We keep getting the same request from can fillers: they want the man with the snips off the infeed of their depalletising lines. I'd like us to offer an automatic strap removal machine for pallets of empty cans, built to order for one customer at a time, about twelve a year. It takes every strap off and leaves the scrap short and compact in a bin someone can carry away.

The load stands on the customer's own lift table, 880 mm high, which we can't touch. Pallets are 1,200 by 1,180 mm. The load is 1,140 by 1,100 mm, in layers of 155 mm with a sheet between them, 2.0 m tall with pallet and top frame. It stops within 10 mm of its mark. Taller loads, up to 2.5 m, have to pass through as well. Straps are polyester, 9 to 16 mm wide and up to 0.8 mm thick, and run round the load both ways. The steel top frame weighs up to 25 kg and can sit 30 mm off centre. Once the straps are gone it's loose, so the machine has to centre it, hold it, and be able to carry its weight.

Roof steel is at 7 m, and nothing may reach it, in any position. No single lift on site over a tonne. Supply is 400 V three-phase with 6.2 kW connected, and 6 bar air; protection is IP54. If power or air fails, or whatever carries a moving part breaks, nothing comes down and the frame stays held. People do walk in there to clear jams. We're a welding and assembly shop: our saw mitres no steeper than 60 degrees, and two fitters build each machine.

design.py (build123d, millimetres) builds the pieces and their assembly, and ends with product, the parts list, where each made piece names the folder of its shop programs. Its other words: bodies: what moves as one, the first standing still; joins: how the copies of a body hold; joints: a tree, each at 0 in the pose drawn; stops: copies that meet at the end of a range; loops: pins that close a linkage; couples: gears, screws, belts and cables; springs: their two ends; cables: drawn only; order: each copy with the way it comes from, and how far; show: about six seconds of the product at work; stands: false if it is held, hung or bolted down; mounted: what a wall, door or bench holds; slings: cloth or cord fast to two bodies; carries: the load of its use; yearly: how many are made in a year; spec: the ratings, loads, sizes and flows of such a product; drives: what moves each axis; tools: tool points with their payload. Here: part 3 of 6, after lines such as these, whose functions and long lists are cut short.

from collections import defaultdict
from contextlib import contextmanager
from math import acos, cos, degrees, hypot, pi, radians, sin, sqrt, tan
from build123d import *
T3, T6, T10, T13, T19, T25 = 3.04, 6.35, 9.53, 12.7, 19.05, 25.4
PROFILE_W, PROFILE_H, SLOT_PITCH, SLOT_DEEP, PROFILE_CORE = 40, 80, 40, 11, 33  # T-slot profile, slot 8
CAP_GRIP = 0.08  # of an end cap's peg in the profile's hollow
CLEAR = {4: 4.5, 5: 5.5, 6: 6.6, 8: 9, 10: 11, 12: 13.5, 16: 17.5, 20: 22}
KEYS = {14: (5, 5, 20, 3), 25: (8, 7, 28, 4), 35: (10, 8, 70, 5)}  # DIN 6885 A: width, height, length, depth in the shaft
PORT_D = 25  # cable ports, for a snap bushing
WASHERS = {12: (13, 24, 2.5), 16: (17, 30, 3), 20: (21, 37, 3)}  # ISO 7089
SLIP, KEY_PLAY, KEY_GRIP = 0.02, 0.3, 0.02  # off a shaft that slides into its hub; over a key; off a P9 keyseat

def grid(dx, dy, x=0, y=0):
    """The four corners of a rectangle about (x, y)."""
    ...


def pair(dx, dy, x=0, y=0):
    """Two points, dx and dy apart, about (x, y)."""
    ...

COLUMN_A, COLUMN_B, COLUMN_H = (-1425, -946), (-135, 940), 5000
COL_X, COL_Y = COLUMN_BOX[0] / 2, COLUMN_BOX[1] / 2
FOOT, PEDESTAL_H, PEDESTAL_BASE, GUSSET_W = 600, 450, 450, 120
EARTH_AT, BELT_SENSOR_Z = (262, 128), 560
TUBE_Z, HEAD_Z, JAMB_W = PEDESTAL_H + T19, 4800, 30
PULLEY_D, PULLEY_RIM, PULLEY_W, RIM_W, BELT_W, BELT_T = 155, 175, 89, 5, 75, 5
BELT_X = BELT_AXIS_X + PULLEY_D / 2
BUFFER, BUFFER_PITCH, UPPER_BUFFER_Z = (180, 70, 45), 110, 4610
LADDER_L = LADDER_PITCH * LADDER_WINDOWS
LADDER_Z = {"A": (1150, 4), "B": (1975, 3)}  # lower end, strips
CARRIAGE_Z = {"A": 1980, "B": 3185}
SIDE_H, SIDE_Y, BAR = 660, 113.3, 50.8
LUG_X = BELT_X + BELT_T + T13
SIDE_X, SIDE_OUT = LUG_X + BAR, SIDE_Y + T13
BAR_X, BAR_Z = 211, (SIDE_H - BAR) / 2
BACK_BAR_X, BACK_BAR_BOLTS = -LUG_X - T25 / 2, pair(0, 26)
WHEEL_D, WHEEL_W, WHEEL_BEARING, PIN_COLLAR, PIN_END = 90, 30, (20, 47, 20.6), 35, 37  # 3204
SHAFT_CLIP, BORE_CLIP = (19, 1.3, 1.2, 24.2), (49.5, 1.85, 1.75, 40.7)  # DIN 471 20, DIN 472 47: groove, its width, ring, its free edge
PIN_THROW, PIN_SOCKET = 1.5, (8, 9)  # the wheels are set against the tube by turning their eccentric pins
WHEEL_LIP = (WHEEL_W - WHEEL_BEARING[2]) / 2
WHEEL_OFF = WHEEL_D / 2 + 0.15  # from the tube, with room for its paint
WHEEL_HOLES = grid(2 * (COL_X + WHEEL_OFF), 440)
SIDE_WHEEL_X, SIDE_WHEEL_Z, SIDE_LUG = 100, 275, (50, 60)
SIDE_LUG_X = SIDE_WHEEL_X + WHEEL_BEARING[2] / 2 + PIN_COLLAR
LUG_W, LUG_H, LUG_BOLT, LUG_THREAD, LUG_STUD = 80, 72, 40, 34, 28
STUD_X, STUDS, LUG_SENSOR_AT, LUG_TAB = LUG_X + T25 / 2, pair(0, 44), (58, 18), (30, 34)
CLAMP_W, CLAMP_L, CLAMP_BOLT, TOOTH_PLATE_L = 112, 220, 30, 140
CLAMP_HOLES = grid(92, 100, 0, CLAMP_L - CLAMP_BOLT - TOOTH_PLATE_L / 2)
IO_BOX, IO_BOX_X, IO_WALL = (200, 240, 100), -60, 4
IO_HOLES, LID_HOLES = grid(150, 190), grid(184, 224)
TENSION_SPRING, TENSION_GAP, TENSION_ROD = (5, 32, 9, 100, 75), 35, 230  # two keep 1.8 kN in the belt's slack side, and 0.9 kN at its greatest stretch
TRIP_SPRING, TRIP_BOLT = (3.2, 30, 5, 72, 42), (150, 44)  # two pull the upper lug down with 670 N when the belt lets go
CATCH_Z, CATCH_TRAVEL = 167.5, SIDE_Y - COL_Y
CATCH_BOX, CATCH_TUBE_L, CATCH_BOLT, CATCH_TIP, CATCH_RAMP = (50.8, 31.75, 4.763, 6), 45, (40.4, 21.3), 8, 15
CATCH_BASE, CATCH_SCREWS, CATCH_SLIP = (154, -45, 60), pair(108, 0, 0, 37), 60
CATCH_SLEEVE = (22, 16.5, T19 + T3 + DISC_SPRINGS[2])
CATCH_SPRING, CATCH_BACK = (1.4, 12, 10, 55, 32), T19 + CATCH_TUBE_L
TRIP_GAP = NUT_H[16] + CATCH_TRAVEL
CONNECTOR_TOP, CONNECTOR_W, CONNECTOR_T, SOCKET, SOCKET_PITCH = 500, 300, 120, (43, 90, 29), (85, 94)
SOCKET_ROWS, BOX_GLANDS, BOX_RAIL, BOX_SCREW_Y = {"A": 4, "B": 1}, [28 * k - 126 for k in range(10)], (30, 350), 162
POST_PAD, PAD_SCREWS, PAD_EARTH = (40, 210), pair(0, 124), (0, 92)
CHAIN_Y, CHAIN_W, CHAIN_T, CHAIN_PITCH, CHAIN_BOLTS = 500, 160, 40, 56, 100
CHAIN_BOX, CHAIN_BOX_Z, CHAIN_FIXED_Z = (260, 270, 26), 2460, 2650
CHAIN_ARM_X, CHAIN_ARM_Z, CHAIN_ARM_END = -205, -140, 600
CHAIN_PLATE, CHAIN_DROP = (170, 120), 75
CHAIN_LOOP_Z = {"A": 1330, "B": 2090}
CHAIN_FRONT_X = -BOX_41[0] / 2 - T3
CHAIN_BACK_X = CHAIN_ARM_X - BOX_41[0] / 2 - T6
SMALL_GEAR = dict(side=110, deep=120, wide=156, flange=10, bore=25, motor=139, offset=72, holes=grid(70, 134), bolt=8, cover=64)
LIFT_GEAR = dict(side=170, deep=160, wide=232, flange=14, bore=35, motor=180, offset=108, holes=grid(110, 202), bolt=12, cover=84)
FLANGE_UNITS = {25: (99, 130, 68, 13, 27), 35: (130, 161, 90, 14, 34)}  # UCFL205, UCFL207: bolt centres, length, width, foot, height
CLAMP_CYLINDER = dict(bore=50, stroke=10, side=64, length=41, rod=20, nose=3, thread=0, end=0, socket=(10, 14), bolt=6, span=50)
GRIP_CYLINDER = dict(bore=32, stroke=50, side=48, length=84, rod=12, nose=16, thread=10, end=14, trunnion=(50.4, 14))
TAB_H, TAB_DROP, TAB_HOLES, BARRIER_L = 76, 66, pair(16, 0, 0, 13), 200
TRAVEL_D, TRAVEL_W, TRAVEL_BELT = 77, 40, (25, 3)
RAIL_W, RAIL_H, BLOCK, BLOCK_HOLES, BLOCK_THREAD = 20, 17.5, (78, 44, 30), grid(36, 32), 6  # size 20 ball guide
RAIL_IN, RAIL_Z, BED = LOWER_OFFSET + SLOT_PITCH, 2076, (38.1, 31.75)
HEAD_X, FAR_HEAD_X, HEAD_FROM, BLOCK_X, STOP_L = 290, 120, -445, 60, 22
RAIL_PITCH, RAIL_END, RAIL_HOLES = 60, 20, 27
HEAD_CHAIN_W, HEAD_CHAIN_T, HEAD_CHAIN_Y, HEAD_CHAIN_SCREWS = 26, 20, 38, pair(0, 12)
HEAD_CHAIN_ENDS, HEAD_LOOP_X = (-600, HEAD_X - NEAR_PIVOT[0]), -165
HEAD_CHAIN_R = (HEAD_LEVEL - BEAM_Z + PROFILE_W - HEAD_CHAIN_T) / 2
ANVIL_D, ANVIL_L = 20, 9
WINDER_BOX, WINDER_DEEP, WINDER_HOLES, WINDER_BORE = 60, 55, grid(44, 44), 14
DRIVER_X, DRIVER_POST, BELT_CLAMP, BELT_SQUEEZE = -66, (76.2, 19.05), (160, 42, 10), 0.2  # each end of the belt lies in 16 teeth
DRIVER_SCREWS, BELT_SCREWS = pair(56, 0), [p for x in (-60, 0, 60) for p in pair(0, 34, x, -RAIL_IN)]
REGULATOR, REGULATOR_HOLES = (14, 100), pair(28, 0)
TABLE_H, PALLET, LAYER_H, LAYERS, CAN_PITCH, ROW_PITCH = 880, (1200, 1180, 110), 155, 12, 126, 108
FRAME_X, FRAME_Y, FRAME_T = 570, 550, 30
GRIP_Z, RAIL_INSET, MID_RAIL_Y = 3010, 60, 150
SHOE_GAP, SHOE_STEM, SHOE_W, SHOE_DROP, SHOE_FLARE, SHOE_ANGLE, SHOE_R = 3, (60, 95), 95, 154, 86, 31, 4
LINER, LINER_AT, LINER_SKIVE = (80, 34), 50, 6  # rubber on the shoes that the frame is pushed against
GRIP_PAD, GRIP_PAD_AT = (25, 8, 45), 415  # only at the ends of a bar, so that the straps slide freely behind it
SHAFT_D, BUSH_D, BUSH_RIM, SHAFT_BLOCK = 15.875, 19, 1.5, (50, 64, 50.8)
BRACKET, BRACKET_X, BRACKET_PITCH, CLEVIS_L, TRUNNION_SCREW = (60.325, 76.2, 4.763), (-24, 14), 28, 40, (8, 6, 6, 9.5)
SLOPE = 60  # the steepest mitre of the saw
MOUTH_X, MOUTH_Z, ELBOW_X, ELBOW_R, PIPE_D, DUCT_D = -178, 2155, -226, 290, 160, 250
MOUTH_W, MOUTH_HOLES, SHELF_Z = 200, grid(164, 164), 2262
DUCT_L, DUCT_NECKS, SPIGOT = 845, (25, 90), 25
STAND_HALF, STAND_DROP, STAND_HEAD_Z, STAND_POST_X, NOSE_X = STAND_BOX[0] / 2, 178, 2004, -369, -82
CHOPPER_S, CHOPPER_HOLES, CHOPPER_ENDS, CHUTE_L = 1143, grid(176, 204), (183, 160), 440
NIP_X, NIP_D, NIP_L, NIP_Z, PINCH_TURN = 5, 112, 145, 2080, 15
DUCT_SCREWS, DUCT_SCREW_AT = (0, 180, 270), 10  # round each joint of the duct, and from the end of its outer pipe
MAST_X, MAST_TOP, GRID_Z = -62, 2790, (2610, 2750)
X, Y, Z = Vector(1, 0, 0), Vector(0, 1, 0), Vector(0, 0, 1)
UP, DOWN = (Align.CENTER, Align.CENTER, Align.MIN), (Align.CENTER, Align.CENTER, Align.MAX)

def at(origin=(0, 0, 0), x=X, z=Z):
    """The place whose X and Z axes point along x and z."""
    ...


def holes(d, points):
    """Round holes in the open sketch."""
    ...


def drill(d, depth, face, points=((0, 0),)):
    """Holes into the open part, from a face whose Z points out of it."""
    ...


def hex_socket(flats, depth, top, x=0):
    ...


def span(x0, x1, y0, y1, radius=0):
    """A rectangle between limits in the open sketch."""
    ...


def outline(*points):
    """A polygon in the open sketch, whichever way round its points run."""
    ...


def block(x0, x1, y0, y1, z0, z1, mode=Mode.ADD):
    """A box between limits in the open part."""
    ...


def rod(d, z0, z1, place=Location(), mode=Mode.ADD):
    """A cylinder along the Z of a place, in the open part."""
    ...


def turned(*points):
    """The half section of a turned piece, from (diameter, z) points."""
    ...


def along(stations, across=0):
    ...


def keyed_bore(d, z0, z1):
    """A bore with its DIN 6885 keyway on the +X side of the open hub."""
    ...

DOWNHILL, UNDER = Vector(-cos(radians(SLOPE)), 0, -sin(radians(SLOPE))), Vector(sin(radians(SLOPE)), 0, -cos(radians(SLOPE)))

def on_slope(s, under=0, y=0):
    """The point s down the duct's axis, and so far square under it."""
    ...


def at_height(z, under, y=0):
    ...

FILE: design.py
def make_grip_pad():
    high, thick, length = GRIP_PAD
    with BuildPart() as pad:
        Box(thick, high, length)
    return pad.part


def make_shoe_liner():
    """Its back is z = 0, and its lower edge, y = 0, is skived so that the frame slides onto it."""
    with BuildPart() as liner:
        with BuildSketch(Plane.YZ):
            outline((0, 0), (-LINER[1], 0), (-LINER[1], -SHOE_GAP), (-LINER_SKIVE, -SHOE_GAP), (0, -0.5))
        extrude(amount=LINER[0] / 2, both=True)
    return liner.part


def make_profile_cap():
    with BuildPart() as cap:
        with BuildSketch():
            RectangleRounded(PROFILE_W, PROFILE_H, 3)
        extrude(amount=3)
        with BuildSketch():
            Rectangle(PROFILE_W - 8 + CAP_GRIP, PROFILE_H - 2 * PROFILE_CORE + CAP_GRIP)
        extrude(amount=-8)
    return cap.part


def coil_spring(wire, outside, _, __, fitted):
    return ring(outside - 2 * wire, outside, fitted)


def make_tension_spring():
    return coil_spring(*TENSION_SPRING)


def make_trip_spring():
    return coil_spring(*TRIP_SPRING)


def make_catch_spring():
    return coil_spring(*CATCH_SPRING)


def make_threaded_rod(d, length):
    with BuildPart() as stud:
        rod(d, -length, 0)
    return stud.part


def make_shoulder_screw():
    """ISO 7379; z = 0 is the shoulder."""
    d, length, thread, tail = TRUNNION_SCREW
    with BuildPart() as screw:
        rod(thread, -tail, 0)
        rod(d - SLIP, 0, length)
        rod(13, length, length + 5.5)
        hex_socket(4, 3, length + 5.5)
    return screw.part


def make_cable_adjuster():
    with BuildPart() as adjuster:
        with BuildSketch():
            RegularPolygon(5, 6, major_radius=False)
        extrude(amount=14)
        rod(8, -9, 0)
        rod(4.2, -9, 14, mode=Mode.SUBTRACT)
    return adjuster.part


def make_e_clip():
    with BuildPart() as clip:
        add(ring(8, 16, 1))
        block(0, 8, -3.2, 3.2, 0, 1, Mode.SUBTRACT)
    return clip.part


def make_anvil():
    """A hardened gripper pad with cross-cut teeth, on its stud."""
    with BuildPart() as anvil:
        rod(ANVIL_D, 0, ANVIL_L)
        rod(CLAMP_CYLINDER["socket"][0], -10, 0)
        for across in (Plane.XZ, Plane.YZ):
            with BuildSketch(across), GridLocations(3, 0, 6, 1):
                Polygon((-1.3, ANVIL_L), (0, ANVIL_L - 1.3), (1.3, ANVIL_L), align=None)
            extrude(amount=ANVIL_D, both=True, mode=Mode.SUBTRACT)
    return anvil.part


def ring(bore, outside, width):
    with BuildPart() as part:
        rod(outside, 0, width)
        rod(bore, 0, width, mode=Mode.SUBTRACT)
    return part.part


def make_dowel(d, length):
    with BuildPart() as pin:
        revolve(turned((0, 0), (0.8 * d, 0), (d, 0.1 * d), (d, length - 0.1 * d), (0.8 * d, length), (0, length)), Axis.Z)
    return pin.part


def make_key(d):
    """As it lies in the +X side of its shaft."""
    width, height, length, depth = KEYS[d]
    with BuildPart() as key:
        with BuildSketch(Plane((d / 2 - depth, 0, 0), x_dir=Z, z_dir=X)):
            SlotOverall(length, width)
        extrude(amount=height)
    return key.part


def make_pivot_bush():
    with BuildPart() as part:
        revolve(turned((SHAFT_D + 0.08, -BUSH_RIM), (24, -BUSH_RIM), (24, 0), (BUSH_D + 0.04, 0), (BUSH_D + 0.04, T10), (SHAFT_D + 0.08, T10)), Axis.Z)
    return part.part


# Bought units

GLAND_L = 18


def terminal_box(gear):
    """Where it starts and ends along the motor, and the height of its glands."""
    start = gear["side"] / 2 + 0.25 * gear["motor"] + 12
    return start, start + 0.8 * gear["motor"], gear["offset"] + 0.66 * gear["motor"]


def make_gearmotor(gear, reach):
    """Right-angle gearmotor: its flange lies on z = 0, the hollow shaft on Z, and the motor reaches along +X."""
    half, deep, motor, sleeve = gear["side"] / 2, gear["deep"], gear["motor"], gear["bore"] + 20
    *box_x, gland_z = terminal_box(gear)
    motor_z = gear["offset"]
    axis = at((0, 0, motor_z), Y, X)
    neck, cowl = half + 0.25 * motor, reach - 0.42 * motor
    with BuildPart() as case:
        with BuildSketch():
            RectangleRounded(2 * half, gear["wide"], 10)
            holes(CLEAR[gear["bolt"]], gear["holes"])
        extrude(amount=gear["flange"])
        with BuildSketch():
            RectangleRounded(2 * half, 2 * half, half / 3)
        extrude(amount=deep - 8)
        rod(gear["cover"], deep - 8, deep)
        rod(0.66 * motor, half - 10, neck, axis)
        rod(0.86 * motor, neck - 14, neck - 2, axis)
        with BuildSketch(Plane(axis).offset(neck)):
            Circle(0.42 * motor)
            with PolarLocations(0.44 * motor, 24):
                Rectangle(0.08 * motor, 3.5)
        extrude(amount=cowl - neck)
        revolve(Plane(axis).location * turned((0, cowl), (motor, cowl), (motor, reach - 22), (motor - 12, reach - 8), (motor - 36, reach), (0, reach)), Axis(axis.position, X))
        with BuildSketch(Plane(axis).offset(reach)):
            with GridLocations(0.11 * motor, 0, 5, 1):
                Rectangle(0.06 * motor, 0.45 * motor)
        extrude(amount=-3, mode=Mode.SUBTRACT)
        with BuildSketch(Plane.XY.offset(motor_z + 0.3 * motor)):
            span(*box_x, -0.38 * motor, 0.38 * motor, 10)
        extrude(amount=0.5 * motor)
        with BuildSketch(Plane.XY.offset(motor_z + 0.8 * motor)):
            span(box_x[0] - 2, box_x[1] + 2, -0.38 * motor - 2, 0.38 * motor + 2, 12)
        extrude(amount=12)
        for x, y in grid(box_x[1] - box_x[0] - 18, 0.76 * motor - 18, sum(box_x) / 2):  # the lid's screws
            rod(9, 0, 3, Pos(x, y, motor_z + 0.8 * motor + 12))
        for s in (-1, 1):  # pads for the rating plate
            block((neck + cowl) / 2 - 30, (neck + cowl) / 2 + 30, *sorted((s * 0.38 * motor, s * 0.49 * motor)), motor_z - 20, motor_z + 20)
        for y in (-28, 0, 28):  # M20 glands and blanking plugs
            rod(22, box_x[0] - GLAND_L, box_x[1] + GLAND_L, at((0, y, gland_z), Y, X))
        rod(sleeve + 0.1, 0, deep, mode=Mode.SUBTRACT)
        rod(sleeve + 12.1, deep / 2 - 10.05, deep / 2 + 10.05, mode=Mode.SUBTRACT)
    return case.part


def make_hollow_shaft(bore, deep, outside):
    with BuildPart() as sleeve:
        rod(outside, 0, deep)
        rod(outside + 12, deep / 2 - 10, deep / 2 + 10)
        keyed_bore(bore, 0, deep)
    return sleeve.part


def make_shaft_cover(gear):
    d = gear["cover"]
    with BuildPart() as cover:
        revolve(turned((d, -7), (d + 4, -7), (d + 4, 16), (d - 2, 20), (0, 20), (0, 18), (d - 4, 18), (d, 15)), Axis.Z)
    return cover.part


def make_winder_motor():
    half = WINDER_BOX / 2
    with BuildPart() as case:
        with BuildSketch():
            RectangleRounded(WINDER_BOX, WINDER_BOX, 5)
            holes(CLEAR[5], WINDER_HOLES)
        extrude(amount=WINDER_DEEP)
        with BuildSketch(Plane((0, half, WINDER_DEEP / 2), x_dir=X, z_dir=Y)):
            RectangleRounded(54, 54, 8)
        extrude(amount=110)
        rod(24.1, 0, WINDER_DEEP, mode=Mode.SUBTRACT)
        rod(36.1, WINDER_DEEP / 2 - 10.05, WINDER_DEEP / 2 + 10.05, mode=Mode.SUBTRACT)
    return case.part


def make_flange_housing(bore):
    centres, length, width, foot, height = FLANGE_UNITS[bore]
    with BuildPart() as housing:
        with BuildSketch():
            outline((-length / 2, -9), (-12, -width / 2), (12, -width / 2), (length / 2, -9), (length / 2, 9), (12, width / 2), (-12, width / 2), (-length / 2, 9))
            holes(16, pair(centres, 0))
        extrude(amount=foot)
        rod(width - 4, 0, height)
        rod(bore + 9.1, 0, height, mode=Mode.SUBTRACT)
        rod(bore + 17.1, 8.95, 19.05, mode=Mode.SUBTRACT)
    return housing.part


def make_flange_insert(bore):
    with BuildPart() as insert:
        rod(bore + 9, 2, FLANGE_UNITS[bore][4] + 10)
        rod(bore + 17, 9, 19)
        rod(bore, 0, 50, mode=Mode.SUBTRACT)
        drill(5, 6, collar_screw(bore))
    return insert.part


def collar_screw(bore):
    return at((bore / 2 + 5, 0, FLANGE_UNITS[bore][4] + 5), Z, X)


def make_timing_pulley(d, width, rim, rim_w, teeth, bore, screw):
    with BuildPart() as pulley:
        with BuildSketch(Plane.XY.offset(rim_w)):
            Circle(d / 2)
            with PolarLocations(d / 2, teeth):
                Rectangle(d / 32, 0.45 * pi * d / teeth, mode=Mode.SUBTRACT)
        extrude(amount=width - 2 * rim_w)
        rod(rim, 0, rim_w)
        rod(rim, width - rim_w, width)
        keyed_bore(bore, 0, width)
        drill(screw, d / 2, at((-d / 2, 0, width / 2), Z, -X))
    return pulley.part


def make_belt(centres, d, width, thick):
    """Round the origin and a second pulley along +X."""
    # The belt is a toothed length whose two ends lie in the clamps; it is drawn closed and smooth
    with BuildPart() as belt:
        with BuildSketch(), Locations((centres / 2, 0)):
            SlotCenterToCenter(centres, d + 2 * thick)
            SlotCenterToCenter(centres, d, mode=Mode.SUBTRACT)
        extrude(amount=width / 2, both=True)
    return belt.part


def make_tooth_plate():
    """AT10 clamp plate; z = 0 bears on the carriage's plate."""
    top = CLAMP_L - CLAMP_BOLT
    with BuildPart() as plate:
        block(-CLAMP_W / 2, CLAMP_W / 2, top - TOOTH_PLATE_L, top, -15, 0)
        block(-BELT_W / 2 - 0.5, BELT_W / 2 + 0.5, 0, CLAMP_L, -BELT_T, 0, Mode.SUBTRACT)
        for y in range(top - TOOTH_PLATE_L + 5, top, 10):
            half = BELT_W / 2 + 0.5 if any(abs(y - screw) < 10 for _, screw in CLAMP_HOLES) else CLAMP_W
            block(-half, half, y - 2.6, y + 2.6, -BELT_T - 2.5, 0, Mode.SUBTRACT)
        drill(6, 15, Location(), CLAMP_HOLES)
    return plate.part


def make_belt_clamp():
    """AT5 clamp plate, which lies inside the belt's loop; z = 0 bears on the driver."""
    (length, w, thick), groove, floor = BELT_CLAMP, TRAVEL_BELT[0] + 1, BELT_SQUEEZE - TRAVEL_BELT[1]
    with BuildPart() as plate:
        with Locations((0, -RAIL_IN, 0)):
            Box(length, w, thick, align=DOWN)
            Box(length, groove, -floor, align=DOWN, mode=Mode.SUBTRACT)
        with Locations((0, -RAIL_IN, floor)), GridLocations(5, 0, length // 5, 1):
            Box(2.6, groove, 1.2, align=DOWN, mode=Mode.SUBTRACT)
        drill(4, thick, Location(), BELT_SCREWS)
    return plate.part


def make_idler_wheel(d, width, axle):
    with BuildPart() as wheel:
        rod(d, -width / 2, width / 2)
        rod(axle + 0.1, -width / 2, width / 2, mode=Mode.SUBTRACT)
        rod(axle + 10.1, -8.05, 8.05, mode=Mode.SUBTRACT)
    return wheel.part


def make_idler_axle(length, axle, bore):
    with BuildPart() as part:
        rod(axle, -length / 2, length / 2)
        rod(axle + 10, -8, 8)
        rod(bore, -length / 2, length / 2, mode=Mode.SUBTRACT)
    return part.part


def make_pinch_roller():
    with BuildPart() as roller:
        rod(NIP_D, 0, NIP_L)
        keyed_bore(SMALL_GEAR["bore"], 0, NIP_L)
        drill(8, NIP_D / 2, at((-NIP_D / 2, 0, NIP_L / 2), Z, -X))
    return roller.part


def barrel_holes(ram):
    """The face that has a cylinder's tapped holes, their places, size and depth."""
    if "trunnion" in ram:
        w, thick = ram["trunnion"]
        return [(TRUNNION_SCREW[2], at(way * w / 2 + Z * thick / 2, X, way), [(0, 0)], 12) for way in (Y, -Y)]
    face = Location() if "front" in ram else at((0, 0, -ram["length"]), X, -Z)
    return [(ram["bolt"], face, grid(ram["span"], ram["span"]), ram["tapped"])] if "tapped" in ram else []


def make_barrel(ram):
    """The front face is z = 0 and the rod comes out along +Z."""
    side, length = ram["side"], ram["length"]
    with BuildPart() as barrel:
        with BuildSketch():
            RectangleRounded(side, side, 3)
            if not barrel_holes(ram):
                holes(CLEAR[ram["bolt"]], grid(ram["span"], ram["span"]))
        extrude(amount=-length)
        cover = min(length / 6, 32)
        with BuildSketch(Plane.XY.offset(-cover)):  # slots for the reed switches
            with Locations(*grid(side / 4, side), *grid(side, side / 4)):
                Rectangle(4, 4)
        extrude(amount=2 * cover - length, mode=Mode.SUBTRACT)
        if "trunnion" in ram:
            Box(side, *ram["trunnion"], align=UP)
        rod(ram["bore"] + 0.1, -18 - ram["stroke"], -8, mode=Mode.SUBTRACT)
        rod(ram["rod"] + 0.1, -9, ram["nose"], mode=Mode.SUBTRACT)
        for d, face, points, depth in barrel_holes(ram):
            drill(d, depth, face, points)
    return barrel.part


def make_piston_rod(ram):
    """Drawn fully in."""
    with BuildPart() as piston:
        rod(ram["bore"], -18 - ram["stroke"], -8 - ram["stroke"])
        rod(ram["rod"], -8 - ram["stroke"], ram["nose"])
        if ram["thread"]:
            rod(ram["thread"], ram["nose"], ram["nose"] + ram["end"])
        else:
            drill(*ram["socket"], Pos(0, 0, ram["nose"]))
    return piston.part


def make_clevis():
    with BuildPart() as fork:
        block(-10, 10, -10, 10, 0, CLEVIS_L + 11)
        block(-11, 11, -5, 5, 18, CLEVIS_L + 11, Mode.SUBTRACT)
        rod(10, -10, 10, at((0, 0, CLEVIS_L), X, Y), Mode.SUBTRACT)
        drill(GRIP_CYLINDER["thread"], 16, at(z=-Z))
    return fork.part


def make_clevis_pin():
    """z = 0 is under its head; the groove takes an E-clip."""
    with BuildPart() as pin:
        revolve(turned((0, 2), (14, 2), (14, 0), (9.97, 0), (9.97, -20.1), (8, -20.1), (8, -21.15), (9.97, -21.15), (9.97, -23), (9, -23.5), (0, -23.5)), Axis.Z)
    return pin.part


def rail_shape(play):
    half = RAIL_W / 2 + play
    side = [(half, 0), (half, 6 - play), (half - 3, 9), (half, 12 - play), (half, RAIL_H + play)]
    return side + [(-y, z) for y, z in side[::-1]]


def make_guide_rail(start, count, end=RAIL_END):
    screws = [start + end + k * RAIL_PITCH for k in range(count)]
    with BuildPart() as rail:
        with BuildSketch(Plane.YZ.offset(start)):
            outline(*rail_shape(0))
        extrude(amount=screws[-1] + end - start)
        drill(6, RAIL_H, Pos(0, 0, RAIL_H), along(screws))
        drill(9.5, 8.5, Pos(0, 0, RAIL_H), along(screws))
    return rail.part


def make_guide_block():
    length, width, height = BLOCK
    with BuildPart() as carriage:
        with BuildSketch(Plane.YZ):
            span(-width / 2, width / 2, 4.6, height)
            Polygon(*rail_shape(0.03), align=None, mode=Mode.SUBTRACT)
        extrude(amount=length / 2, both=True)
        drill(5, BLOCK_THREAD, Pos(0, 0, height), BLOCK_HOLES)
    return carriage.part


def make_rail_stop():
    with BuildPart() as stop:
        Box(STOP_L, RAIL_W - 2, RAIL_H + 6, align=UP)
        drill(CLEAR[5], RAIL_H + 6, Pos(0, 0, RAIL_H + 6))
        drill(9.5, 4.5, Pos(0, 0, RAIL_H + 6))
    return stop.part


def make_buffer():
    with BuildPart() as buffer:
        with BuildSketch():
            RectangleRounded(*BUFFER[:2], 8)
            holes(CLEAR[8], pair(BUFFER_PITCH, 0))
        extrude(amount=BUFFER[2])
        drill(20, BUFFER[2] - 15, Pos(0, 0, BUFFER[2]), pair(BUFFER_PITCH, 0))
    return buffer.part


def make_housing(w, h, deep, bolt, points):
    """A sensor, valve block or box that is screwed down through its body."""
    with BuildPart() as housing:
        with BuildSketch():
            RectangleRounded(w, h, 3)
            holes(CLEAR[bolt], points)
        extrude(amount=deep)
    return housing.part


def make_valve_block(w, h, deep, bolt, points):
    """A manifold with a row of solenoid valves on it."""
    with BuildPart() as valves:
        with BuildSketch():
            RectangleRounded(w, h, 3)
            holes(CLEAR[bolt], points)
        extrude(amount=14)
        between = 2 * points[1][1] - 2 * bolt - 4
        with Locations((0, 0, 14)), GridLocations(0, between / 3, 1, 3):
            Box(w, between / 3 - 0.8, deep - 14, align=UP)
    return valves.part


def cable_glands(face, stations, thickness):
    for x in stations:
        rod(26, 0, 12, face * Pos(x, 0))
    drill(18, 12 + thickness, face * Pos(0, 0, 12), along(stations))


def make_grommet():
    with BuildPart() as bushing:
        revolve(turned((22.5, 1.5), (28, 1.5), (28, 0), (PORT_D + 0.3, 0), (PORT_D + 0.3, -5.5), (22.5, -5.5)), Axis.Z)
    return bushing.part


def make_io_box():
    w, h, deep = IO_BOX
    with BuildPart() as box:
        with BuildSketch():
            RectangleRounded(w, h, 8)
        extrude(amount=deep - IO_WALL)
        with BuildSketch(Plane.XY.offset(IO_WALL)):
            Rectangle(w - 2 * IO_WALL, h - 2 * IO_WALL)
            with Locations(*LID_HOLES):
                Rectangle(16, 16, mode=Mode.SUBTRACT)
        extrude(amount=deep, mode=Mode.SUBTRACT)
        for x, y in MODULE_HOLES:
            rod(12, IO_WALL, IO_WALL + 8, Pos(x, y))
        drill(4, 9, Pos(0, 0, IO_WALL + 8), MODULE_HOLES)
        drill(CLEAR[6], IO_WALL, Pos(0, 0, IO_WALL), IO_HOLES)
        drill(5, 14, Pos(0, 0, deep - IO_WALL), LID_HOLES)
        for side in (Y, -Y):
            cable_glands(at(side * h / 2 + Z * deep / 2, X, side), GLANDS, IO_WALL)
    return box.part


MODULE_HOLES, GLANDS = pair(0, 120), (-60, -30, 0, 30, 60)


def connector_size(side):
    """The height of a connector box, and the heights of its two rails under its top."""
    h = SOCKET_ROWS[side] * SOCKET_PITCH[0] + 40
    return h, (-20, 20 - h)


def make_connector_box(side):
    """A closed box whose top is x = 0 and whose back is z = 0, with a keyed socket for each cable from the cabinet."""
    h, rails = connector_size(side)
    with BuildPart() as box:
        with BuildSketch():
            span(-h, 0, -CONNECTOR_W / 2, CONNECTOR_W / 2, 6)
        extrude(amount=CONNECTOR_T)
        for x in rails:
            block(x - 12, x + 12, -BOX_SCREW_Y - 10, BOX_SCREW_Y + 10, 0, 3)
            drill(CLEAR[6], 3, Pos(x, 0, 3), pair(0, 2 * BOX_SCREW_Y))
        with Locations((-h / 2, 0, CONNECTOR_T)), GridLocations(*SOCKET_PITCH, SOCKET_ROWS[side], 3):
            Box(*SOCKET, align=UP)
            Box(SOCKET[0] - 9, SOCKET[1] - 26, SOCKET[2], align=UP, mode=Mode.SUBTRACT)
        for y in BOX_GLANDS:  # glands and blanking plugs, above and below
            rod(22, -h - GLAND_L, GLAND_L, at((0, y, CONNECTOR_T / 2), Y, X))
    return box.part

def pad_lugs():
    """The foot by which the open part is screwed to a post pad."""
    block(-12, 12, PAD_SCREWS[0][1] - 10, PAD_SCREWS[1][1] + 10, 0, 3)
    drill(CLEAR[6], 3, Pos(0, 0, 3), PAD_SCREWS)


def make_air_manifold():
    """The G1/2 inlet is in its face; push-in fittings lie in its top and its sides."""
    with BuildPart() as manifold:
        block(-20, 20, -45, 45, 0, 50)
        pad_lugs()
        drill(19, 14, Pos(0, 0, 50))
    return manifold.part


def make_stop_button():
    with BuildPart() as button:
        with BuildSketch():
            RectangleRounded(72, 72, 6)
        extrude(amount=55)
        pad_lugs()
        rod(20, -36 - GLAND_L, 0, at((0, 0, 25), Y, X))
        revolve(turned((0, 55), (30, 55), (30, 65), (18, 65), (18, 75), (40, 75), (40, 83), (26, 89), (0, 89)), Axis.Z)
    return button.part


def make_regulator():
    with BuildPart() as regulator:
        add(make_housing(38, 20, 16, 4, REGULATOR_HOLES))
        rod(18, 16, 48)
    return regulator.part


def make_strap_sensor():
    """z = 0 is the shoulder behind its M8 x 1 nose."""
    with BuildPart() as sensor:
        rod(8, -12, 0)
        rod(10, 0, 22)
    return sensor.part


def make_lug_sensor():
    """An M12 x 1 barrel, whose lock nut bears on z = 0."""
    with BuildPart() as sensor:
        rod(12, LUG_W / 2 + 3 - LUG_SENSOR_AT[0] - T6, 30)
        with BuildSketch():
            RegularPolygon(8.5, 6, major_radius=False)
        extrude(amount=4)
    return sensor.part


def make_feeler():
    """Its ball touches the top frame when the shoes are down."""
    tip = TABLE_H + PALLET[2] + LAYERS * LAYER_H + FRAME_T + 8 - GRIP_Z
    with BuildPart() as feeler:
        block(-50, 20, -16, 16, -6, 0)
        block(-50, -18, -16, 16, -36, 0)
        rod(6, tip, -36, Pos(-34, 0))
        with Locations((-34, 0, tip)):
            Sphere(8)
        drill(CLEAR[8], 6, Location())
    return feeler.part


def make_light_barrier():
    with BuildPart() as sensor:
        block(-14, 14, -11, 11, 0, BARRIER_L)
        drill(4, 12, at(z=-Z), pair(16, 0))
        for way in (X, -X):
            drill(12, 1, at(way * 14, Z, way), along(range(22, BARRIER_L, 40)))
    return sensor.part


def make_light_grid():
    with BuildPart() as strip:
        rod(14, GRID_Z[0] + 8, GRID_Z[1] - 8, Pos(22, 0))
        for z, s in zip(GRID_Z, (1, -1)):
            block(0, 4, -7, 7, z - 16, z + 16)
            block(0, 22, -6, 6, z + s * 13 - 3, z + s * 13 + 3)
        drill(CLEAR[5], 4, at((4, 0, 0), Z, X), along(GRID_Z))
    return strip.part


def chain_ends(side):
    """Heights of the screws at the chain's fixed and moving end."""
    return CHAIN_FIXED_Z, CARRIAGE_Z[side] + CHAIN_ARM_Z - CHAIN_DROP


def make_energy_chain(side):
    """In the column's frame, about y = 0: two bands of links with stays on both faces."""
    (fixed, moving), low = chain_ends(side), CHAIN_LOOP_Z[side]
    mid, outer = (CHAIN_FRONT_X + CHAIN_BACK_X - CHAIN_T) / 2, (CHAIN_FRONT_X - CHAIN_BACK_X + CHAIN_T) / 2
    r = outer - CHAIN_T / 2
    stays = [Pos(mid + s * r, z) for s, top in ((1, fixed), (-1, moving)) for z in range(low, int(top) - 40, CHAIN_PITCH)]
    stays += [Pos(mid, low) * Rot(0, 0, -30 * k) * Pos(r, 0) for k in range(1, 6)]
    with BuildPart() as chain:
        with BuildSketch(Plane.XZ) as band:
            with Locations((mid, low)):
                Circle(outer)
                Circle(outer - CHAIN_T, mode=Mode.SUBTRACT)
                Rectangle(3 * outer, outer, align=(Align.CENTER, Align.MIN), mode=Mode.SUBTRACT)
            span(CHAIN_FRONT_X - CHAIN_T, CHAIN_FRONT_X, low, fixed + 15)
            span(CHAIN_BACK_X - CHAIN_T, CHAIN_BACK_X, low, moving + 15)
        for s in (-1, 1):
            extrude(Pos(0, s * (CHAIN_W / 2 - 0.75)) * band.sketch, 0.75, both=True)
        with BuildSketch(Plane.XZ) as bars:
            with Locations(*stays), GridLocations(CHAIN_T - 3, 0, 2, 1):
                Rectangle(1.5, 24)
            span(CHAIN_FRONT_X - 10, CHAIN_FRONT_X, fixed - 15, fixed + 15)
            span(CHAIN_BACK_X - 10, CHAIN_BACK_X, moving - 15, moving + 15)
        extrude(bars.sketch, CHAIN_W / 2 - 1, both=True)
        drill(6, 10, at((CHAIN_FRONT_X, 0, fixed), Y, X), pair(CHAIN_BOLTS, 0))
        drill(CLEAR[6], 10, at((CHAIN_BACK_X, 0, moving), Y, X), pair(CHAIN_BOLTS, 0))
    return chain.part


def make_head_chain():
    """About the middle of its width; z = 0 is the tray, and the upper run is screwed under the head plate."""
    outer = HEAD_CHAIN_R + HEAD_CHAIN_T / 2
    runs, brackets = list(zip(HEAD_CHAIN_ENDS, (0, 2 * HEAD_CHAIN_R))), list(zip(HEAD_CHAIN_ENDS, (0, 2 * outer - 4)))
    stays = [Pos(x, z + HEAD_CHAIN_T / 2) for end, z in runs for x in range(HEAD_LOOP_X - 15, end + 25, -30)]
    stays += [Pos(HEAD_LOOP_X, outer) * Rot(0, 0, 45 * k) * Pos(0, -HEAD_CHAIN_R) for k in (1, 2, 3)]
    with BuildPart() as chain:
        with BuildSketch(Plane.XZ) as band:
            with Locations((HEAD_LOOP_X, outer)):
                Circle(outer)
                Circle(outer - HEAD_CHAIN_T, mode=Mode.SUBTRACT)
                Rectangle(outer, 3 * outer, align=(Align.MAX, Align.CENTER), mode=Mode.SUBTRACT)
            for end, z in runs:
                span(end - 10, HEAD_LOOP_X, z, z + HEAD_CHAIN_T)
        for s in (-1, 1):
            extrude(Pos(0, s * (HEAD_CHAIN_W / 2 - 0.6)) * band.sketch, 0.6, both=True)
        with BuildSketch(Plane.XZ) as bars:
            with Locations(*stays), GridLocations(0, HEAD_CHAIN_T - 2.4, 1, 2):
                Rectangle(12, 1.2)
            for end, z in brackets:
                span(end - 10, end + 10, z, z + 4)
        extrude(bars.sketch, HEAD_CHAIN_W / 2 - 1, both=True)
        for (end, z), d in zip(brackets, (4, CLEAR[4])):
            drill(d, 4, Pos(end, 0, z + 4), HEAD_CHAIN_SCREWS)
    return chain.part


def duct_screws(d, z):
    """The seats of the screws round a pipe of that diameter along Z."""
    return [Rot(0, 0, turn) * at((d / 2, 0, z), Z, X) for turn in DUCT_SCREWS]


def duct_holes(hole, z, place=Location()):
    for seat in duct_screws(PIPE_D + 6, z):
        drill(hole, 6, place * seat)


def make_elbow():
    """In the station's frame."""
    mouth = at((MOUTH_X, 0, MOUTH_Z), Y, -X)
    with BuildPart() as elbow:
        with BuildSketch(Plane(mouth)):
            RectangleRounded(186, 186, 8)
            holes(6, MOUTH_HOLES)
            holes(PIPE_D - 2, [(0, 0)])
        extrude(amount=7)
        with BuildSketch(Plane(mouth)) as pipe:
            Circle(PIPE_D / 2)
            holes(PIPE_D - 2, [(0, 0)])
        extrude(amount=MOUTH_X - ELBOW_X)
        revolve(Pos(ELBOW_X - MOUTH_X, 0, 0) * pipe.sketch, Axis((ELBOW_X, 0, MOUTH_Z - ELBOW_R), -Y), SLOPE)
        extrude(at(on_slope(0), Y, DOWNHILL) * mouth.inverse() * pipe.sketch, SPIGOT, dir=DOWNHILL)
        add(mouth * Pos(0, 0, MOUTH_X - ELBOW_X - 9) * ring(PIPE_D - 1, PIPE_D + 6, 6))
        duct_holes(3, DUCT_SCREW_AT, at(on_slope(0), Y, DOWNHILL))
    return elbow.part


def make_duct():
    # A spiral-seamed body with a reducer at each end; its seam is drawn as rings
    top, end = DUCT_NECKS[0], DUCT_NECKS[0] + DUCT_L
    seams = [p for z in range(top + 22, end - 10, 40) for p in ((DUCT_D, z), (DUCT_D + 3, z + 2.5), (DUCT_D, z + 5))]
    outside = [(PIPE_D + 2, 0), (PIPE_D + 2, top - 8), (DUCT_D, top), *seams, (DUCT_D, end), (PIPE_D, end + 8), (PIPE_D, end + DUCT_NECKS[1] + SPIGOT)]
    inside = [(PIPE_D - 2, end + DUCT_NECKS[1] + SPIGOT), (PIPE_D - 2, end + 7), (DUCT_D - 2, end - 1), (DUCT_D - 2, top + 1), (PIPE_D + 4, top - 6), (PIPE_D, top - 6), (PIPE_D, 0)]
    with BuildPart() as duct:
        revolve(turned(*outside, *inside), Axis.Z)
        duct_holes(4.3, DUCT_SCREW_AT)
        duct_holes(3, CHOPPER_S - CHOPPER_ENDS[0] + DUCT_SCREW_AT)
    return duct.part


def make_chute():
    with BuildPart() as chute:
        revolve(turned((PIPE_D - 2, 0), (PIPE_D, 0), (PIPE_D, 30), (PIPE_D + 6, 33), (PIPE_D, 36), (PIPE_D, CHUTE_L), (PIPE_D - 2, CHUTE_L)), Axis.Z)
        duct_holes(3, SPIGOT - DUCT_SCREW_AT)
    return chute.part


CHOPPER_FOOT = STAND_DROP - STAND_HALF - T13


def make_chopper_housing():
    """X runs down the duct, Z away from the stand, and the rotor lies along Y."""
    with BuildPart() as housing:
        block(-75, 75, -85, 85, -CHOPPER_FOOT, 85)
        block(-100, 100, -114, 114, -CHOPPER_FOOT, 10 - CHOPPER_FOOT)
        for s, reach in zip((-1, 1), CHOPPER_ENDS):
            way = at((0, 0, 0), Y, s * X)
            for size, d, mode in ((150, PIPE_D + 4, Mode.ADD), (130, PIPE_D - 4, Mode.SUBTRACT)):
                with BuildSketch(Plane(way).offset(75)) as square:
                    Rectangle(size, size)
                with BuildSketch(Plane(way).offset(reach - SPIGOT)) as round_end:
                    Circle(d / 2)
                loft([square.sketch, round_end.sketch], mode=mode)
            rod(PIPE_D + 4, reach - SPIGOT, reach, way)
            rod(PIPE_D, reach - SPIGOT, reach, way, Mode.SUBTRACT)
            duct_holes(4.3, s * (reach - DUCT_SCREW_AT), at(x=Y, z=X) * Rot(0, 0, 180))
        block(-75, 75, -65, 65, -65, 65, Mode.SUBTRACT)
        block(-12, 0, -65, 65, -65, -50.2)  # fixed knife
        rod(25.1, -85, 85, at(z=Y), Mode.SUBTRACT)
        drill(CLEAR[8], 10, Pos(0, 0, 10 - CHOPPER_FOOT), CHOPPER_HOLES)
    return housing.part


def make_chopper_rotor():
    with BuildPart() as rotor:
        rod(25, -85, 85)
        with BuildSketch():
            Circle(34)
            with PolarLocations(0, 4):
                Polygon((28, -8), (44, -8), (50, 0), (28, 0), align=None)
        extrude(amount=64.9, both=True)
    return rotor.part


def make_chopper_motor():
    """Stands on the housing's side along Z."""
    with BuildPart() as motor:
        with BuildSketch():
            span(-58, 58, -75, 62, 22)
        extrude(amount=125)
        axis = Pos(0, -42)
        rod(120, 125, 150, axis)
        with BuildSketch(Plane.XY.offset(150)), Locations(axis):
            Circle(66)
            with PolarLocations(70, 20):
                Rectangle(12, 4)
        extrude(amount=170)
        with BuildSketch(Plane.XY.offset(320)) as cowl, Locations(axis):
            RegularPolygon(80, 8, major_radius=False, rotation=22.5)
            fillet(cowl.vertices(), 25)
        extrude(amount=85)
        chamfer(motor.edges().group_by(Axis.Z)[-1], 10)
        rod(90, 400, 405, axis, Mode.SUBTRACT)
        block(-45, 45, 20, 72, 170, 270)
    return motor.part


def make_chip_bin():
    lip, heel = at_height(440, STAND_DROP - STAND_HALF - 45).X, at_height(0, STAND_DROP - STAND_HALF - 45).X
    with BuildPart() as chip_bin:
        with BuildSketch(Plane.XZ):
            outline((heel, 0), (lip, 440), (heel - 300, 440), (heel - 300, 0))
        extrude(amount=220, both=True)
        offset(amount=-2, openings=chip_bin.faces().sort_by(Axis.Z)[-1])
    return chip_bin.part


# The load and what it stands on

def make_pallet_table():
    with BuildPart() as table:
        block(-400, 400, -400, 400, 0, 60)
        block(-250, 250, -250, 250, 60, TABLE_H - 200)
        block(-500, 500, -PALLET[1] / 2 - 12, PALLET[1] / 2 + 12, TABLE_H - 200, TABLE_H + 12)
        block(-500, 500, -PALLET[1] / 2 - 0.3, PALLET[1] / 2 + 0.3, TABLE_H, TABLE_H + 12, Mode.SUBTRACT)  # side guides
    return table.part


def make_pallet():
    w, deep, h = PALLET
    with BuildPart() as pallet:
        with Locations((0, 0, h - 18)), GridLocations((w - 100) / 8, 0, 9, 1):
            Box(100, deep, 18, align=UP)
        with Locations((0, 0, 18)), GridLocations(0, (deep - 50) / 2, 1, 3):
            Box(w, 50, h - 36, align=UP)
        with GridLocations((w - 100) / 2, 0, 3, 1):
            Box(100, deep, 18, align=UP)
    return pallet.part


def make_can_layer():
    """Ten staggered rows of beaded cans under their layer sheet."""
    d, top = CAN_PITCH - 2, LAYER_H - 2
    beads = [p for z in (45, 65, 85, 105) for p in ((d, z - 4), (d - 4, z), (d, z + 4))]
    cans = [((k - (8 - row % 2) / 2) * CAN_PITCH, (row - 4.5) * ROW_PITCH) for row in range(10) for k in range(9 - row % 2)]
    seen = [(x, y) for x, y in cans if abs(x) > 3.75 * CAN_PITCH or abs(y) > 4 * ROW_PITCH]
    with BuildPart() as can:
        revolve(turned((0, 0), (d, 0), *beads, (d, top), (0, top)), Axis.Z)
    with BuildPart() as layer:
        with BuildSketch(Plane.XY.offset(top)):
            RectangleRounded(2 * FRAME_X, 2 * FRAME_Y, d / 2 + 4)
        extrude(amount=LAYER_H - top)
        with Locations(*seen):
            add(can.part)
        with Locations(*[p for p in cans if p not in seen and (abs(p[0]) > 3 * CAN_PITCH or abs(p[1]) > 3 * ROW_PITCH)]):
            Cylinder(d / 2, top, align=UP)
    return layer.part


def make_top_frame():
    with BuildPart() as frame:
        block(-FRAME_X, FRAME_X, -FRAME_Y, FRAME_Y, 0, FRAME_T)
        block(70 - FRAME_X, FRAME_X - 70, 70 - FRAME_Y, FRAME_Y - 70, 0, FRAME_T, Mode.SUBTRACT)
    return frame.part


# Layout. Pieces are put in the order of assembly, which records their places, bodies, joins and steps.
# Screws and nuts that have no lock of their own are set with medium thread locker.

places, bodies, joins, order = defaultdict(list), defaultdict(list), [], []
joints, stops, couples, loops, drives, mounted, slings, springs = [], [], [], [], [], [], [], []
open_steps, glands, eyes, earths = [order], {}, [], {}


class Bench:
    """A frame of reference, and the body that pieces put there belong to."""

    def __init__(self, base, body):
        self.base, self.body = base, body

    def on(self, place=Location(), body=None):
        return Bench(self.base * place, body or self.body)

    def point(self, *p):
        return [round(v, 3) for v in (self.base * Pos(*p)).position]

    def way(self, v):
        return [round(a, 6) for a in (self.base * Pos(v)).position - self.base.position]

    def lay(self, piece, place=Location(), body=None):
        places[piece].append(self.base * place)
        bodies[body or self.body].append(name := f"{piece}-{len(places[piece])}")
        return name

    def step(self, names, way, travel=150):
        """The way is where they come from, or a list of moves from their place outward."""
        how = {"path": [self.way(move) for move in way]} if isinstance(way, list) else {"from": self.way(way), "travel": travel}
        open_steps[-1].append({"put": names, **how})
        return names

    def put(self, piece, place=Location(), way=Z, travel=150, body=None, **held):
        """One copy; held names its joins, such as weld=[...]."""
        name, = self.step([self.lay(piece, place, body)], way, travel)
        joins.extend([name, other, kind] for kind, others in held.items() for other in others)
        return name

    def thread(self, piece, place):
        """A belt or chain, which is threaded into its place."""
        open_steps[-1].append({"put": [name := self.lay(piece, place)], "in_place": "threaded"})
        return name

    def unit(self, parts, way=Z, travel=150):
        """The parts of a bought unit, as (piece, place, body), which go in together."""
        return self.step([self.lay(*part) for part in parts], way, travel)

    def screws(self, piece, face, points=((0, 0),), deep=0):
        seat = self.on(face)
        length = float(piece.split()[-1].partition("x")[2] or 25) if "nut" not in piece.lower() else 25
        return seat.step([seat.lay(piece, Pos(x, y)) for x, y in points], Z, length + deep + 5)

    def washers(self, d, face, points=((0, 0),)):
        """Gives the face on top of them."""
        seat = self.on(face)
        seat.step([seat.lay(f"Washer M{d}", Pos(x, y)) for x, y in points], Z, 45)
        return face * Pos(0, 0, WASHERS[d][2])

    def rivet_nuts(self, d, face, points, tube):
        joins.extend([nut, tube, "crimp"] for nut in self.screws(f"Rivet nut M{d}", face, points))  # upset behind the wall

    @contextmanager
    def group(self, name, way=Z, travel=300):
        open_steps.append(steps := [])
        yield
        open_steps.pop()
        open_steps[-1].append({"group": name, "steps": steps})
        self.step(["@" + name], way, travel)

    def spring(self, piece, place, length, other, way=Z):
        """A coil spring that stands on this bench's body and presses on the other."""
        name = self.put(piece, place, way, length + 10)
        seat = self.on(place)
        springs.append({"copy": name, "from": [self.body, seat.point(0, 0, 0)], "to": [other, seat.point(0, 0, length)]})
        return name

    def joint(self, name, kind, axis=Z, limits=None, origin=(0, 0, 0), **more):
        """The body of that name moves on this bench's body."""
        joints.append({"name": name, "type": kind, "on": self.body, "moves": name, "at": self.point(*origin), "axis": self.way(axis), **({"range": limits} if limits else {}), **more})


def drive(joint, by, rated, peak, speed, brake=False):
    drives.append({"joint": joint, "by": by, "rated": rated, "peak": peak, "speed": speed, "brake": brake})


def stop(joint, *ends):
    stops.extend({"joint": joint, "at": value, "between": [a, b]} for value, a, b in ends)


def fit_gearmotor(flange, motor, shaft, stub, turning, spin=0, keys=2):
    """Gearmotor, stub shaft, keys and end screw go on as one, and are screwed to their plate."""
    gear, collar, driven, key_at = stub
    size, bore = "Lift" if gear is LIFT_GEAR else "Small", gear["bore"]
    spindle = flange.on(Rot(0, 0, spin), turning)
    with flange.group(f"{turning} drive", Z, collar + driven + 20):
        with spindle.group(f"{turning} shaft", -Z, 10):
            core = spindle.put(shaft)
            for z in ((gear["deep"] - 1) / 2, -collar - key_at)[:keys]:
                spindle.put(f"Key for {bore} shaft", Pos(0, 0, z), X, 20, press=[core])
        unit = flange.unit([(motor, Location(), None), (f"{motor} output", Rot(0, 0, spin), turning)], Z, gear["deep"] + 20)
        spindle.put(f"{size} end washer", Pos(0, 0, gear["deep"]), Z, 20)
        spindle.screws("Cap screw M10x20", Pos(0, 0, gear["deep"] + 3))
        flange.put(f"{size} shaft cover", Pos(0, 0, gear["deep"]), Z, 40, press=unit[:1])  # it snaps into a groove
    flange.screws(f"Cap screw M{gear['bolt']}x{30 if gear is LIFT_GEAR else 20}", Pos(0, 0, gear["flange"]), gear["holes"], gear["deep"] + 60)
    start, end, height = terminal_box(gear)
    glands[turning] = [flange.on(Pos(x, 0, height)) for x in (start - GLAND_L, end + GLAND_L)]
    return unit, core


def fit_grommets(face, tube, points=((0, 0),), travel=20):
    for x, y in points:
        face.put("Grommet", Pos(x, y), Z, travel, press=[tube])


def fit_flange_bearing(face, bore, turning, travel=80):
    face.unit([(f"Flange bearing {bore}", Location(), None), (f"Flange bearing {bore} insert", Rot(0, 0, 90), turning)], Z, travel)
    face.on(Rot(0, 0, 90), turning).screws("Set screw M5x5", collar_screw(bore))
    bolts = pair(FLANGE_UNITS[bore][0], 0)
    face.screws("Cap screw M12x30", face.washers(12, Pos(0, 0, FLANGE_UNITS[bore][3]), bolts), bolts)


def fit_cylinder(face, piece, ram, joint, out=0, spare=0, speed=200, way=-Z):
    """A cylinder whose rod stands out so far, with its slide and its stops; with spare stroke, the work stops it."""
    unit = face.unit([(piece, Location(), None), (f"{piece} rod", Pos(0, 0, out), joint)], way, ram["nose"] + ram["end"] + out + 20)
    ends = [-out, ram["stroke"] - out - spare]
    face.joint(joint, "slide", Z, ends)
    stop(joint, *[(end, *unit) for end in ends[:1 if spare else 2]])
    at_six_bar = round(0.6 * pi / 4 * (ram["bore"] ** 2 - ram["rod"] ** 2))
    drive(joint, unit, round(0.8 * at_six_bar), at_six_bar, speed)


def fit_earth(plate, place, name):
    plate.put("Earth lug", place, Z, 20)
    plate.screws("Cap screw M6x10", place * Pos(0, 0, 1))
    earths[name] = plate.on(place)


def fit_wheel(seat, name):
    """A guide wheel on its eccentric pin; the seat's Z runs along the stud."""
    inner, axle = -PIN_COLLAR - WHEEL_BEARING[2], seat.on(Pos(0, PIN_THROW) * Rot(0, 0, -90))
    with axle.group(name, -Z, PIN_END + 4):
        wheel = axle.put("Guide wheel", Pos(0, 0, inner - WHEEL_LIP), body=name)
        rings = axle.unit([("Wheel bearing inner", Pos(0, 0, inner), None), ("Wheel bearing outer", Pos(0, 0, inner), name)], Z, 40)
        joins.append([rings[1], wheel, "press"])
        axle.put("Bore circlip", Pos(0, 0, -PIN_COLLAR), Z, 20, body=name, snap=[wheel])
        pin = axle.put("Wheel pin", Location(), Z, 40, press=rings[:1])
        axle.put("Shaft circlip", Pos(0, 0, inner - SHAFT_CLIP[2]), -Z, 20, snap=[pin])
    axle.joint(name, "hinge", origin=(0, 0, inner + WHEEL_BEARING[2] / 2))
    seat.screws("Lock nut M16", seat.washers(16, Pos(0, 0, T13)))


def weld_column(column, side):
    with column.group(f"column {side}", Z, 100):
        foot = column.put("Foot plate")
        cheeks = [column.put(piece, at((0, y, 0), X, -Y), Z, 500, weld=[foot]) for piece, y in (("Drive cheek", COL_Y), ("Bearing cheek", T19 - COL_Y))]
        back = column.put("Pedestal back", at((-COL_X, 0, (PEDESTAL_H + T25) / 2), Y, X), Z, 500, weld=[foot, *cheeks])
        for s, cheek in zip((1, -1), cheeks):
            column.put("Gusset", at((T13 / 2 - COL_X - s * T13 / 2, s * COL_Y, T25), s * Y, s * X), s * Y, weld=[foot, cheek])
        top = column.put("Pedestal top", Pos(0, 0, PEDESTAL_H), weld=[back, *cheeks])
        tube = column.put("Column tube", weld=[top])
        head = [column.put("Head cheek", at((0, y, 0), X, -Y), weld=[tube]) for y in (COL_Y, T10 - COL_Y)]
        middle = (COLUMN_H - T6 + HEAD_Z) / 2
        column.put("Head back", at((-COL_X, 0, middle), Y, X), -X, weld=[tube, *head])
        for s, cheek in zip((1, -1), head):
            column.put("Head jamb", at((COL_X - T10, s * (COL_Y - T10 - JAMB_W / 2), middle), Y, X), X, weld=[tube, cheek])
        column.put("Column cap", Pos(0, 0, COLUMN_H - T6), weld=head)
        for k in range(LADDER_Z[side][1]):
            column.put("Ladder strip", at((0, COL_Y, LADDER_Z[side][0] + k * LADDER_L), -X, Y), Y, weld=[tube])
    mounted.append(foot)
    fit_earth(column, Pos(*EARTH_AT, T25), f"column {side}")
    return tube


def weld_carriage(carriage, box_side):
    """Gives the side plates, and the upper cross bar."""
    plates = [carriage.put("Side plate", at((0, y, 0), X, -Y), Y) for y in (SIDE_OUT, -SIDE_Y)]
    bars = [carriage.put("Cross bar", at((BAR_X, 0, s * BAR_Z), X, Y), s * Z, weld=plates) for s in (1, -1)]
    carriage.put("Lug tab", at((STUD_X, box_side * LUG_SENSOR_AT[0], SIDE_H / 2), -box_side * X, box_side * Y), weld=bars[:1])
    for s, plate in zip((1, -1), plates):
        for z in (-SIDE_WHEEL_Z, SIDE_WHEEL_Z):
            carriage.put("Roller lug", at((SIDE_LUG_X + T13 * (s < 0), s * SIDE_OUT, z), s * Y, s * X), s * Y, weld=[plate])
    return plates, bars[0]


def fit_wheels(carriage, end):
    """The wheels at its front (end 1) or its back (end -1)."""
    for s in (1, -1):
        for k, (x, z) in enumerate(WHEEL_HOLES):
            if x * end > 0:
                fit_wheel(carriage.on(at((x, s * SIDE_Y, z), X, s * Y)), f"{carriage.body} wheel {k + 3 - 2 * s}")
        for z in (-SIDE_WHEEL_Z, SIDE_WHEEL_Z) if end > 0 else ():
            fit_wheel(carriage.on(at((SIDE_LUG_X, s * (COL_Y + WHEEL_OFF), z), Y, X)), f"{carriage.body} side wheel {2 - s + (z > 0)}")


def close_carriage(carriage):
    """The back wheels and bars go in when the carriage stands at its column."""
    fit_wheels(carriage, -1)
    for z in (BAR_Z, -BAR_Z):
        carriage.put("Back bar", at((BACK_BAR_X, 0, z), X, Y), -X, 80)
        for s in (-1, 1):
            carriage.screws("Cap screw M10x30", at((BACK_BAR_X, s * SIDE_OUT, z), X, s * Y), BACK_BAR_BOLTS)


def fit_belt_end(carriage, s, gap):
    """The belt's clamp on a lug that lies so far above (s 1) or below (s -1) the carriage; gives the tooth plate."""
    grip = carriage.on(at((BELT_X + BELT_T, 0, s * (SIDE_H / 2 + gap + LUG_BOLT)), s * Y, X))
    grip.put("Clamp plate", way=Y, travel=130)
    grip.screws("Hex bolt M12x40", grip.washers(12, Pos(0, 0, T13 + T25)))
    tooth = grip.put("Tooth plate", way=[-8 * Z, 200 * X])
    grip.screws("Countersunk screw M6x25", Pos(0, 0, T13), CLAMP_HOLES)
    return tooth


def fit_tensioner(carriage):
    """The lower lug hangs on two rods, whose nuts draw it up through springs."""
    edge, top, fitted = -SIDE_H / 2 - TENSION_GAP, BAR - SIDE_H / 2, TENSION_SPRING[4]
    with carriage.group(f"{carriage.body} tensioner", -Z, TENSION_ROD):
        carriage.put("Belt lug", at((LUG_X, 0, edge), -Y, X))
        carriage.screws(f"Threaded rod M16x{TENSION_ROD}", Pos(STUD_X, 0, edge + TENSION_ROD - LUG_STUD), STUDS)
        carriage.step([carriage.lay("Nut M16", Pos(STUD_X + x, y, edge)) for x, y in STUDS], Z, TENSION_ROD)
    carriage.step([carriage.lay("Tension spring", Pos(STUD_X + x, y, top)) for x, y in STUDS], Z, 110)
    for piece, z in (("Washer M16", top + fitted), ("Lock nut M16", top + fitted + WASHERS[16][2])):
        carriage.step([carriage.lay(piece, Pos(STUD_X + x, y, z)) for x, y in STUDS], [45 * Z, 85 * X, -1000 * Y])


def fit_catch(carriage, side, bar, tube):
    """The carriage hangs on the upper lug's two bolts. If the belt lets go, their springs pull the lug down, and its cable frees the catch's bolt."""
    trip, name, under, fitted = carriage.on(body=f"trip {side}"), f"catch {side}", SIDE_H / 2 - BAR, TRIP_SPRING[4]
    carriage.put("Cable adjuster", at((STUD_X, 0, under), X, -Z), -Z, 20)
    for x, y in STUDS:
        stud = trip.on(Pos(STUD_X + x, y, under - fitted))
        with stud.group(f"{trip.body} bolt {y:+.0f}", -Z, TRIP_BOLT[0]):
            stud.put("Trip bolt", at((0, 0, -WASHERS[16][2]), X, -Z))
            stud.put("Washer M16", Pos(0, 0, -WASHERS[16][2]), Z, TRIP_BOLT[0])
            sleeve = stud.put("Trip sleeve", Location(), Z, TRIP_BOLT[0])
            stud.spring("Trip spring", Location(), fitted, carriage.body)
    nut, _ = trip.screws("Nut M16", Pos(STUD_X, 0, SIDE_H / 2 + CATCH_TRAVEL), STUDS, 20)
    trip.put("Belt lug", at((LUG_X, 0, SIDE_H / 2 + TRIP_GAP), Y, X), Z, 40)
    carriage.joint(trip.body, "slide", -Z, [0, CATCH_TRAVEL], (STUD_X, 0, SIDE_H / 2), holds_by="load")
    stop(trip.body, (0, sleeve, bar), (CATCH_TRAVEL, nut, bar))

    catch = carriage.on(at((0, SIDE_OUT, CATCH_Z), -X, Y))
    with catch.group(name, Z, 60):
        base = catch.put("Catch base")
        guide = catch.put("Catch tube", Pos(0, 0, T19), weld=[base])
        cap = catch.put("Catch cap", Pos(0, 0, CATCH_BACK), weld=[guide])
        catch.put("Cable adjuster", Pos(0, 0, CATCH_BACK + T10), Z, 20)
        with catch.group(f"{name} bolt", -Z, 100):
            bolt = catch.put("Catch bolt", at((CATCH_BOLT[0] / 2, 0, -T13), Z, -X), body=name)
            catch.on(body=name).spring("Catch spring", Pos(0, 0, CATCH_BACK - CATCH_SPRING[4]), CATCH_SPRING[4], carriage.body)
    for piece, z in (("Catch sleeve", 0), ("Catch washer", T19), ("Disc springs", T19 + T3)):
        catch.step([catch.lay(piece, Pos(x, y, z)) for x, y in CATCH_SCREWS], Z, 60)
    catch.screws("Hex bolt M16x45", catch.washers(16, Pos(0, 0, CATCH_SLEEVE[2]), CATCH_SCREWS), CATCH_SCREWS)
    catch.joint(name, "slide", -Z, [0, CATCH_TRAVEL])
    stop(name, (0, bolt, cap), (CATCH_TRAVEL, bolt, tube))
    couples.append({"follows": name, "drive": trip.body, "ratio": 1, "cable": True})
    return trip
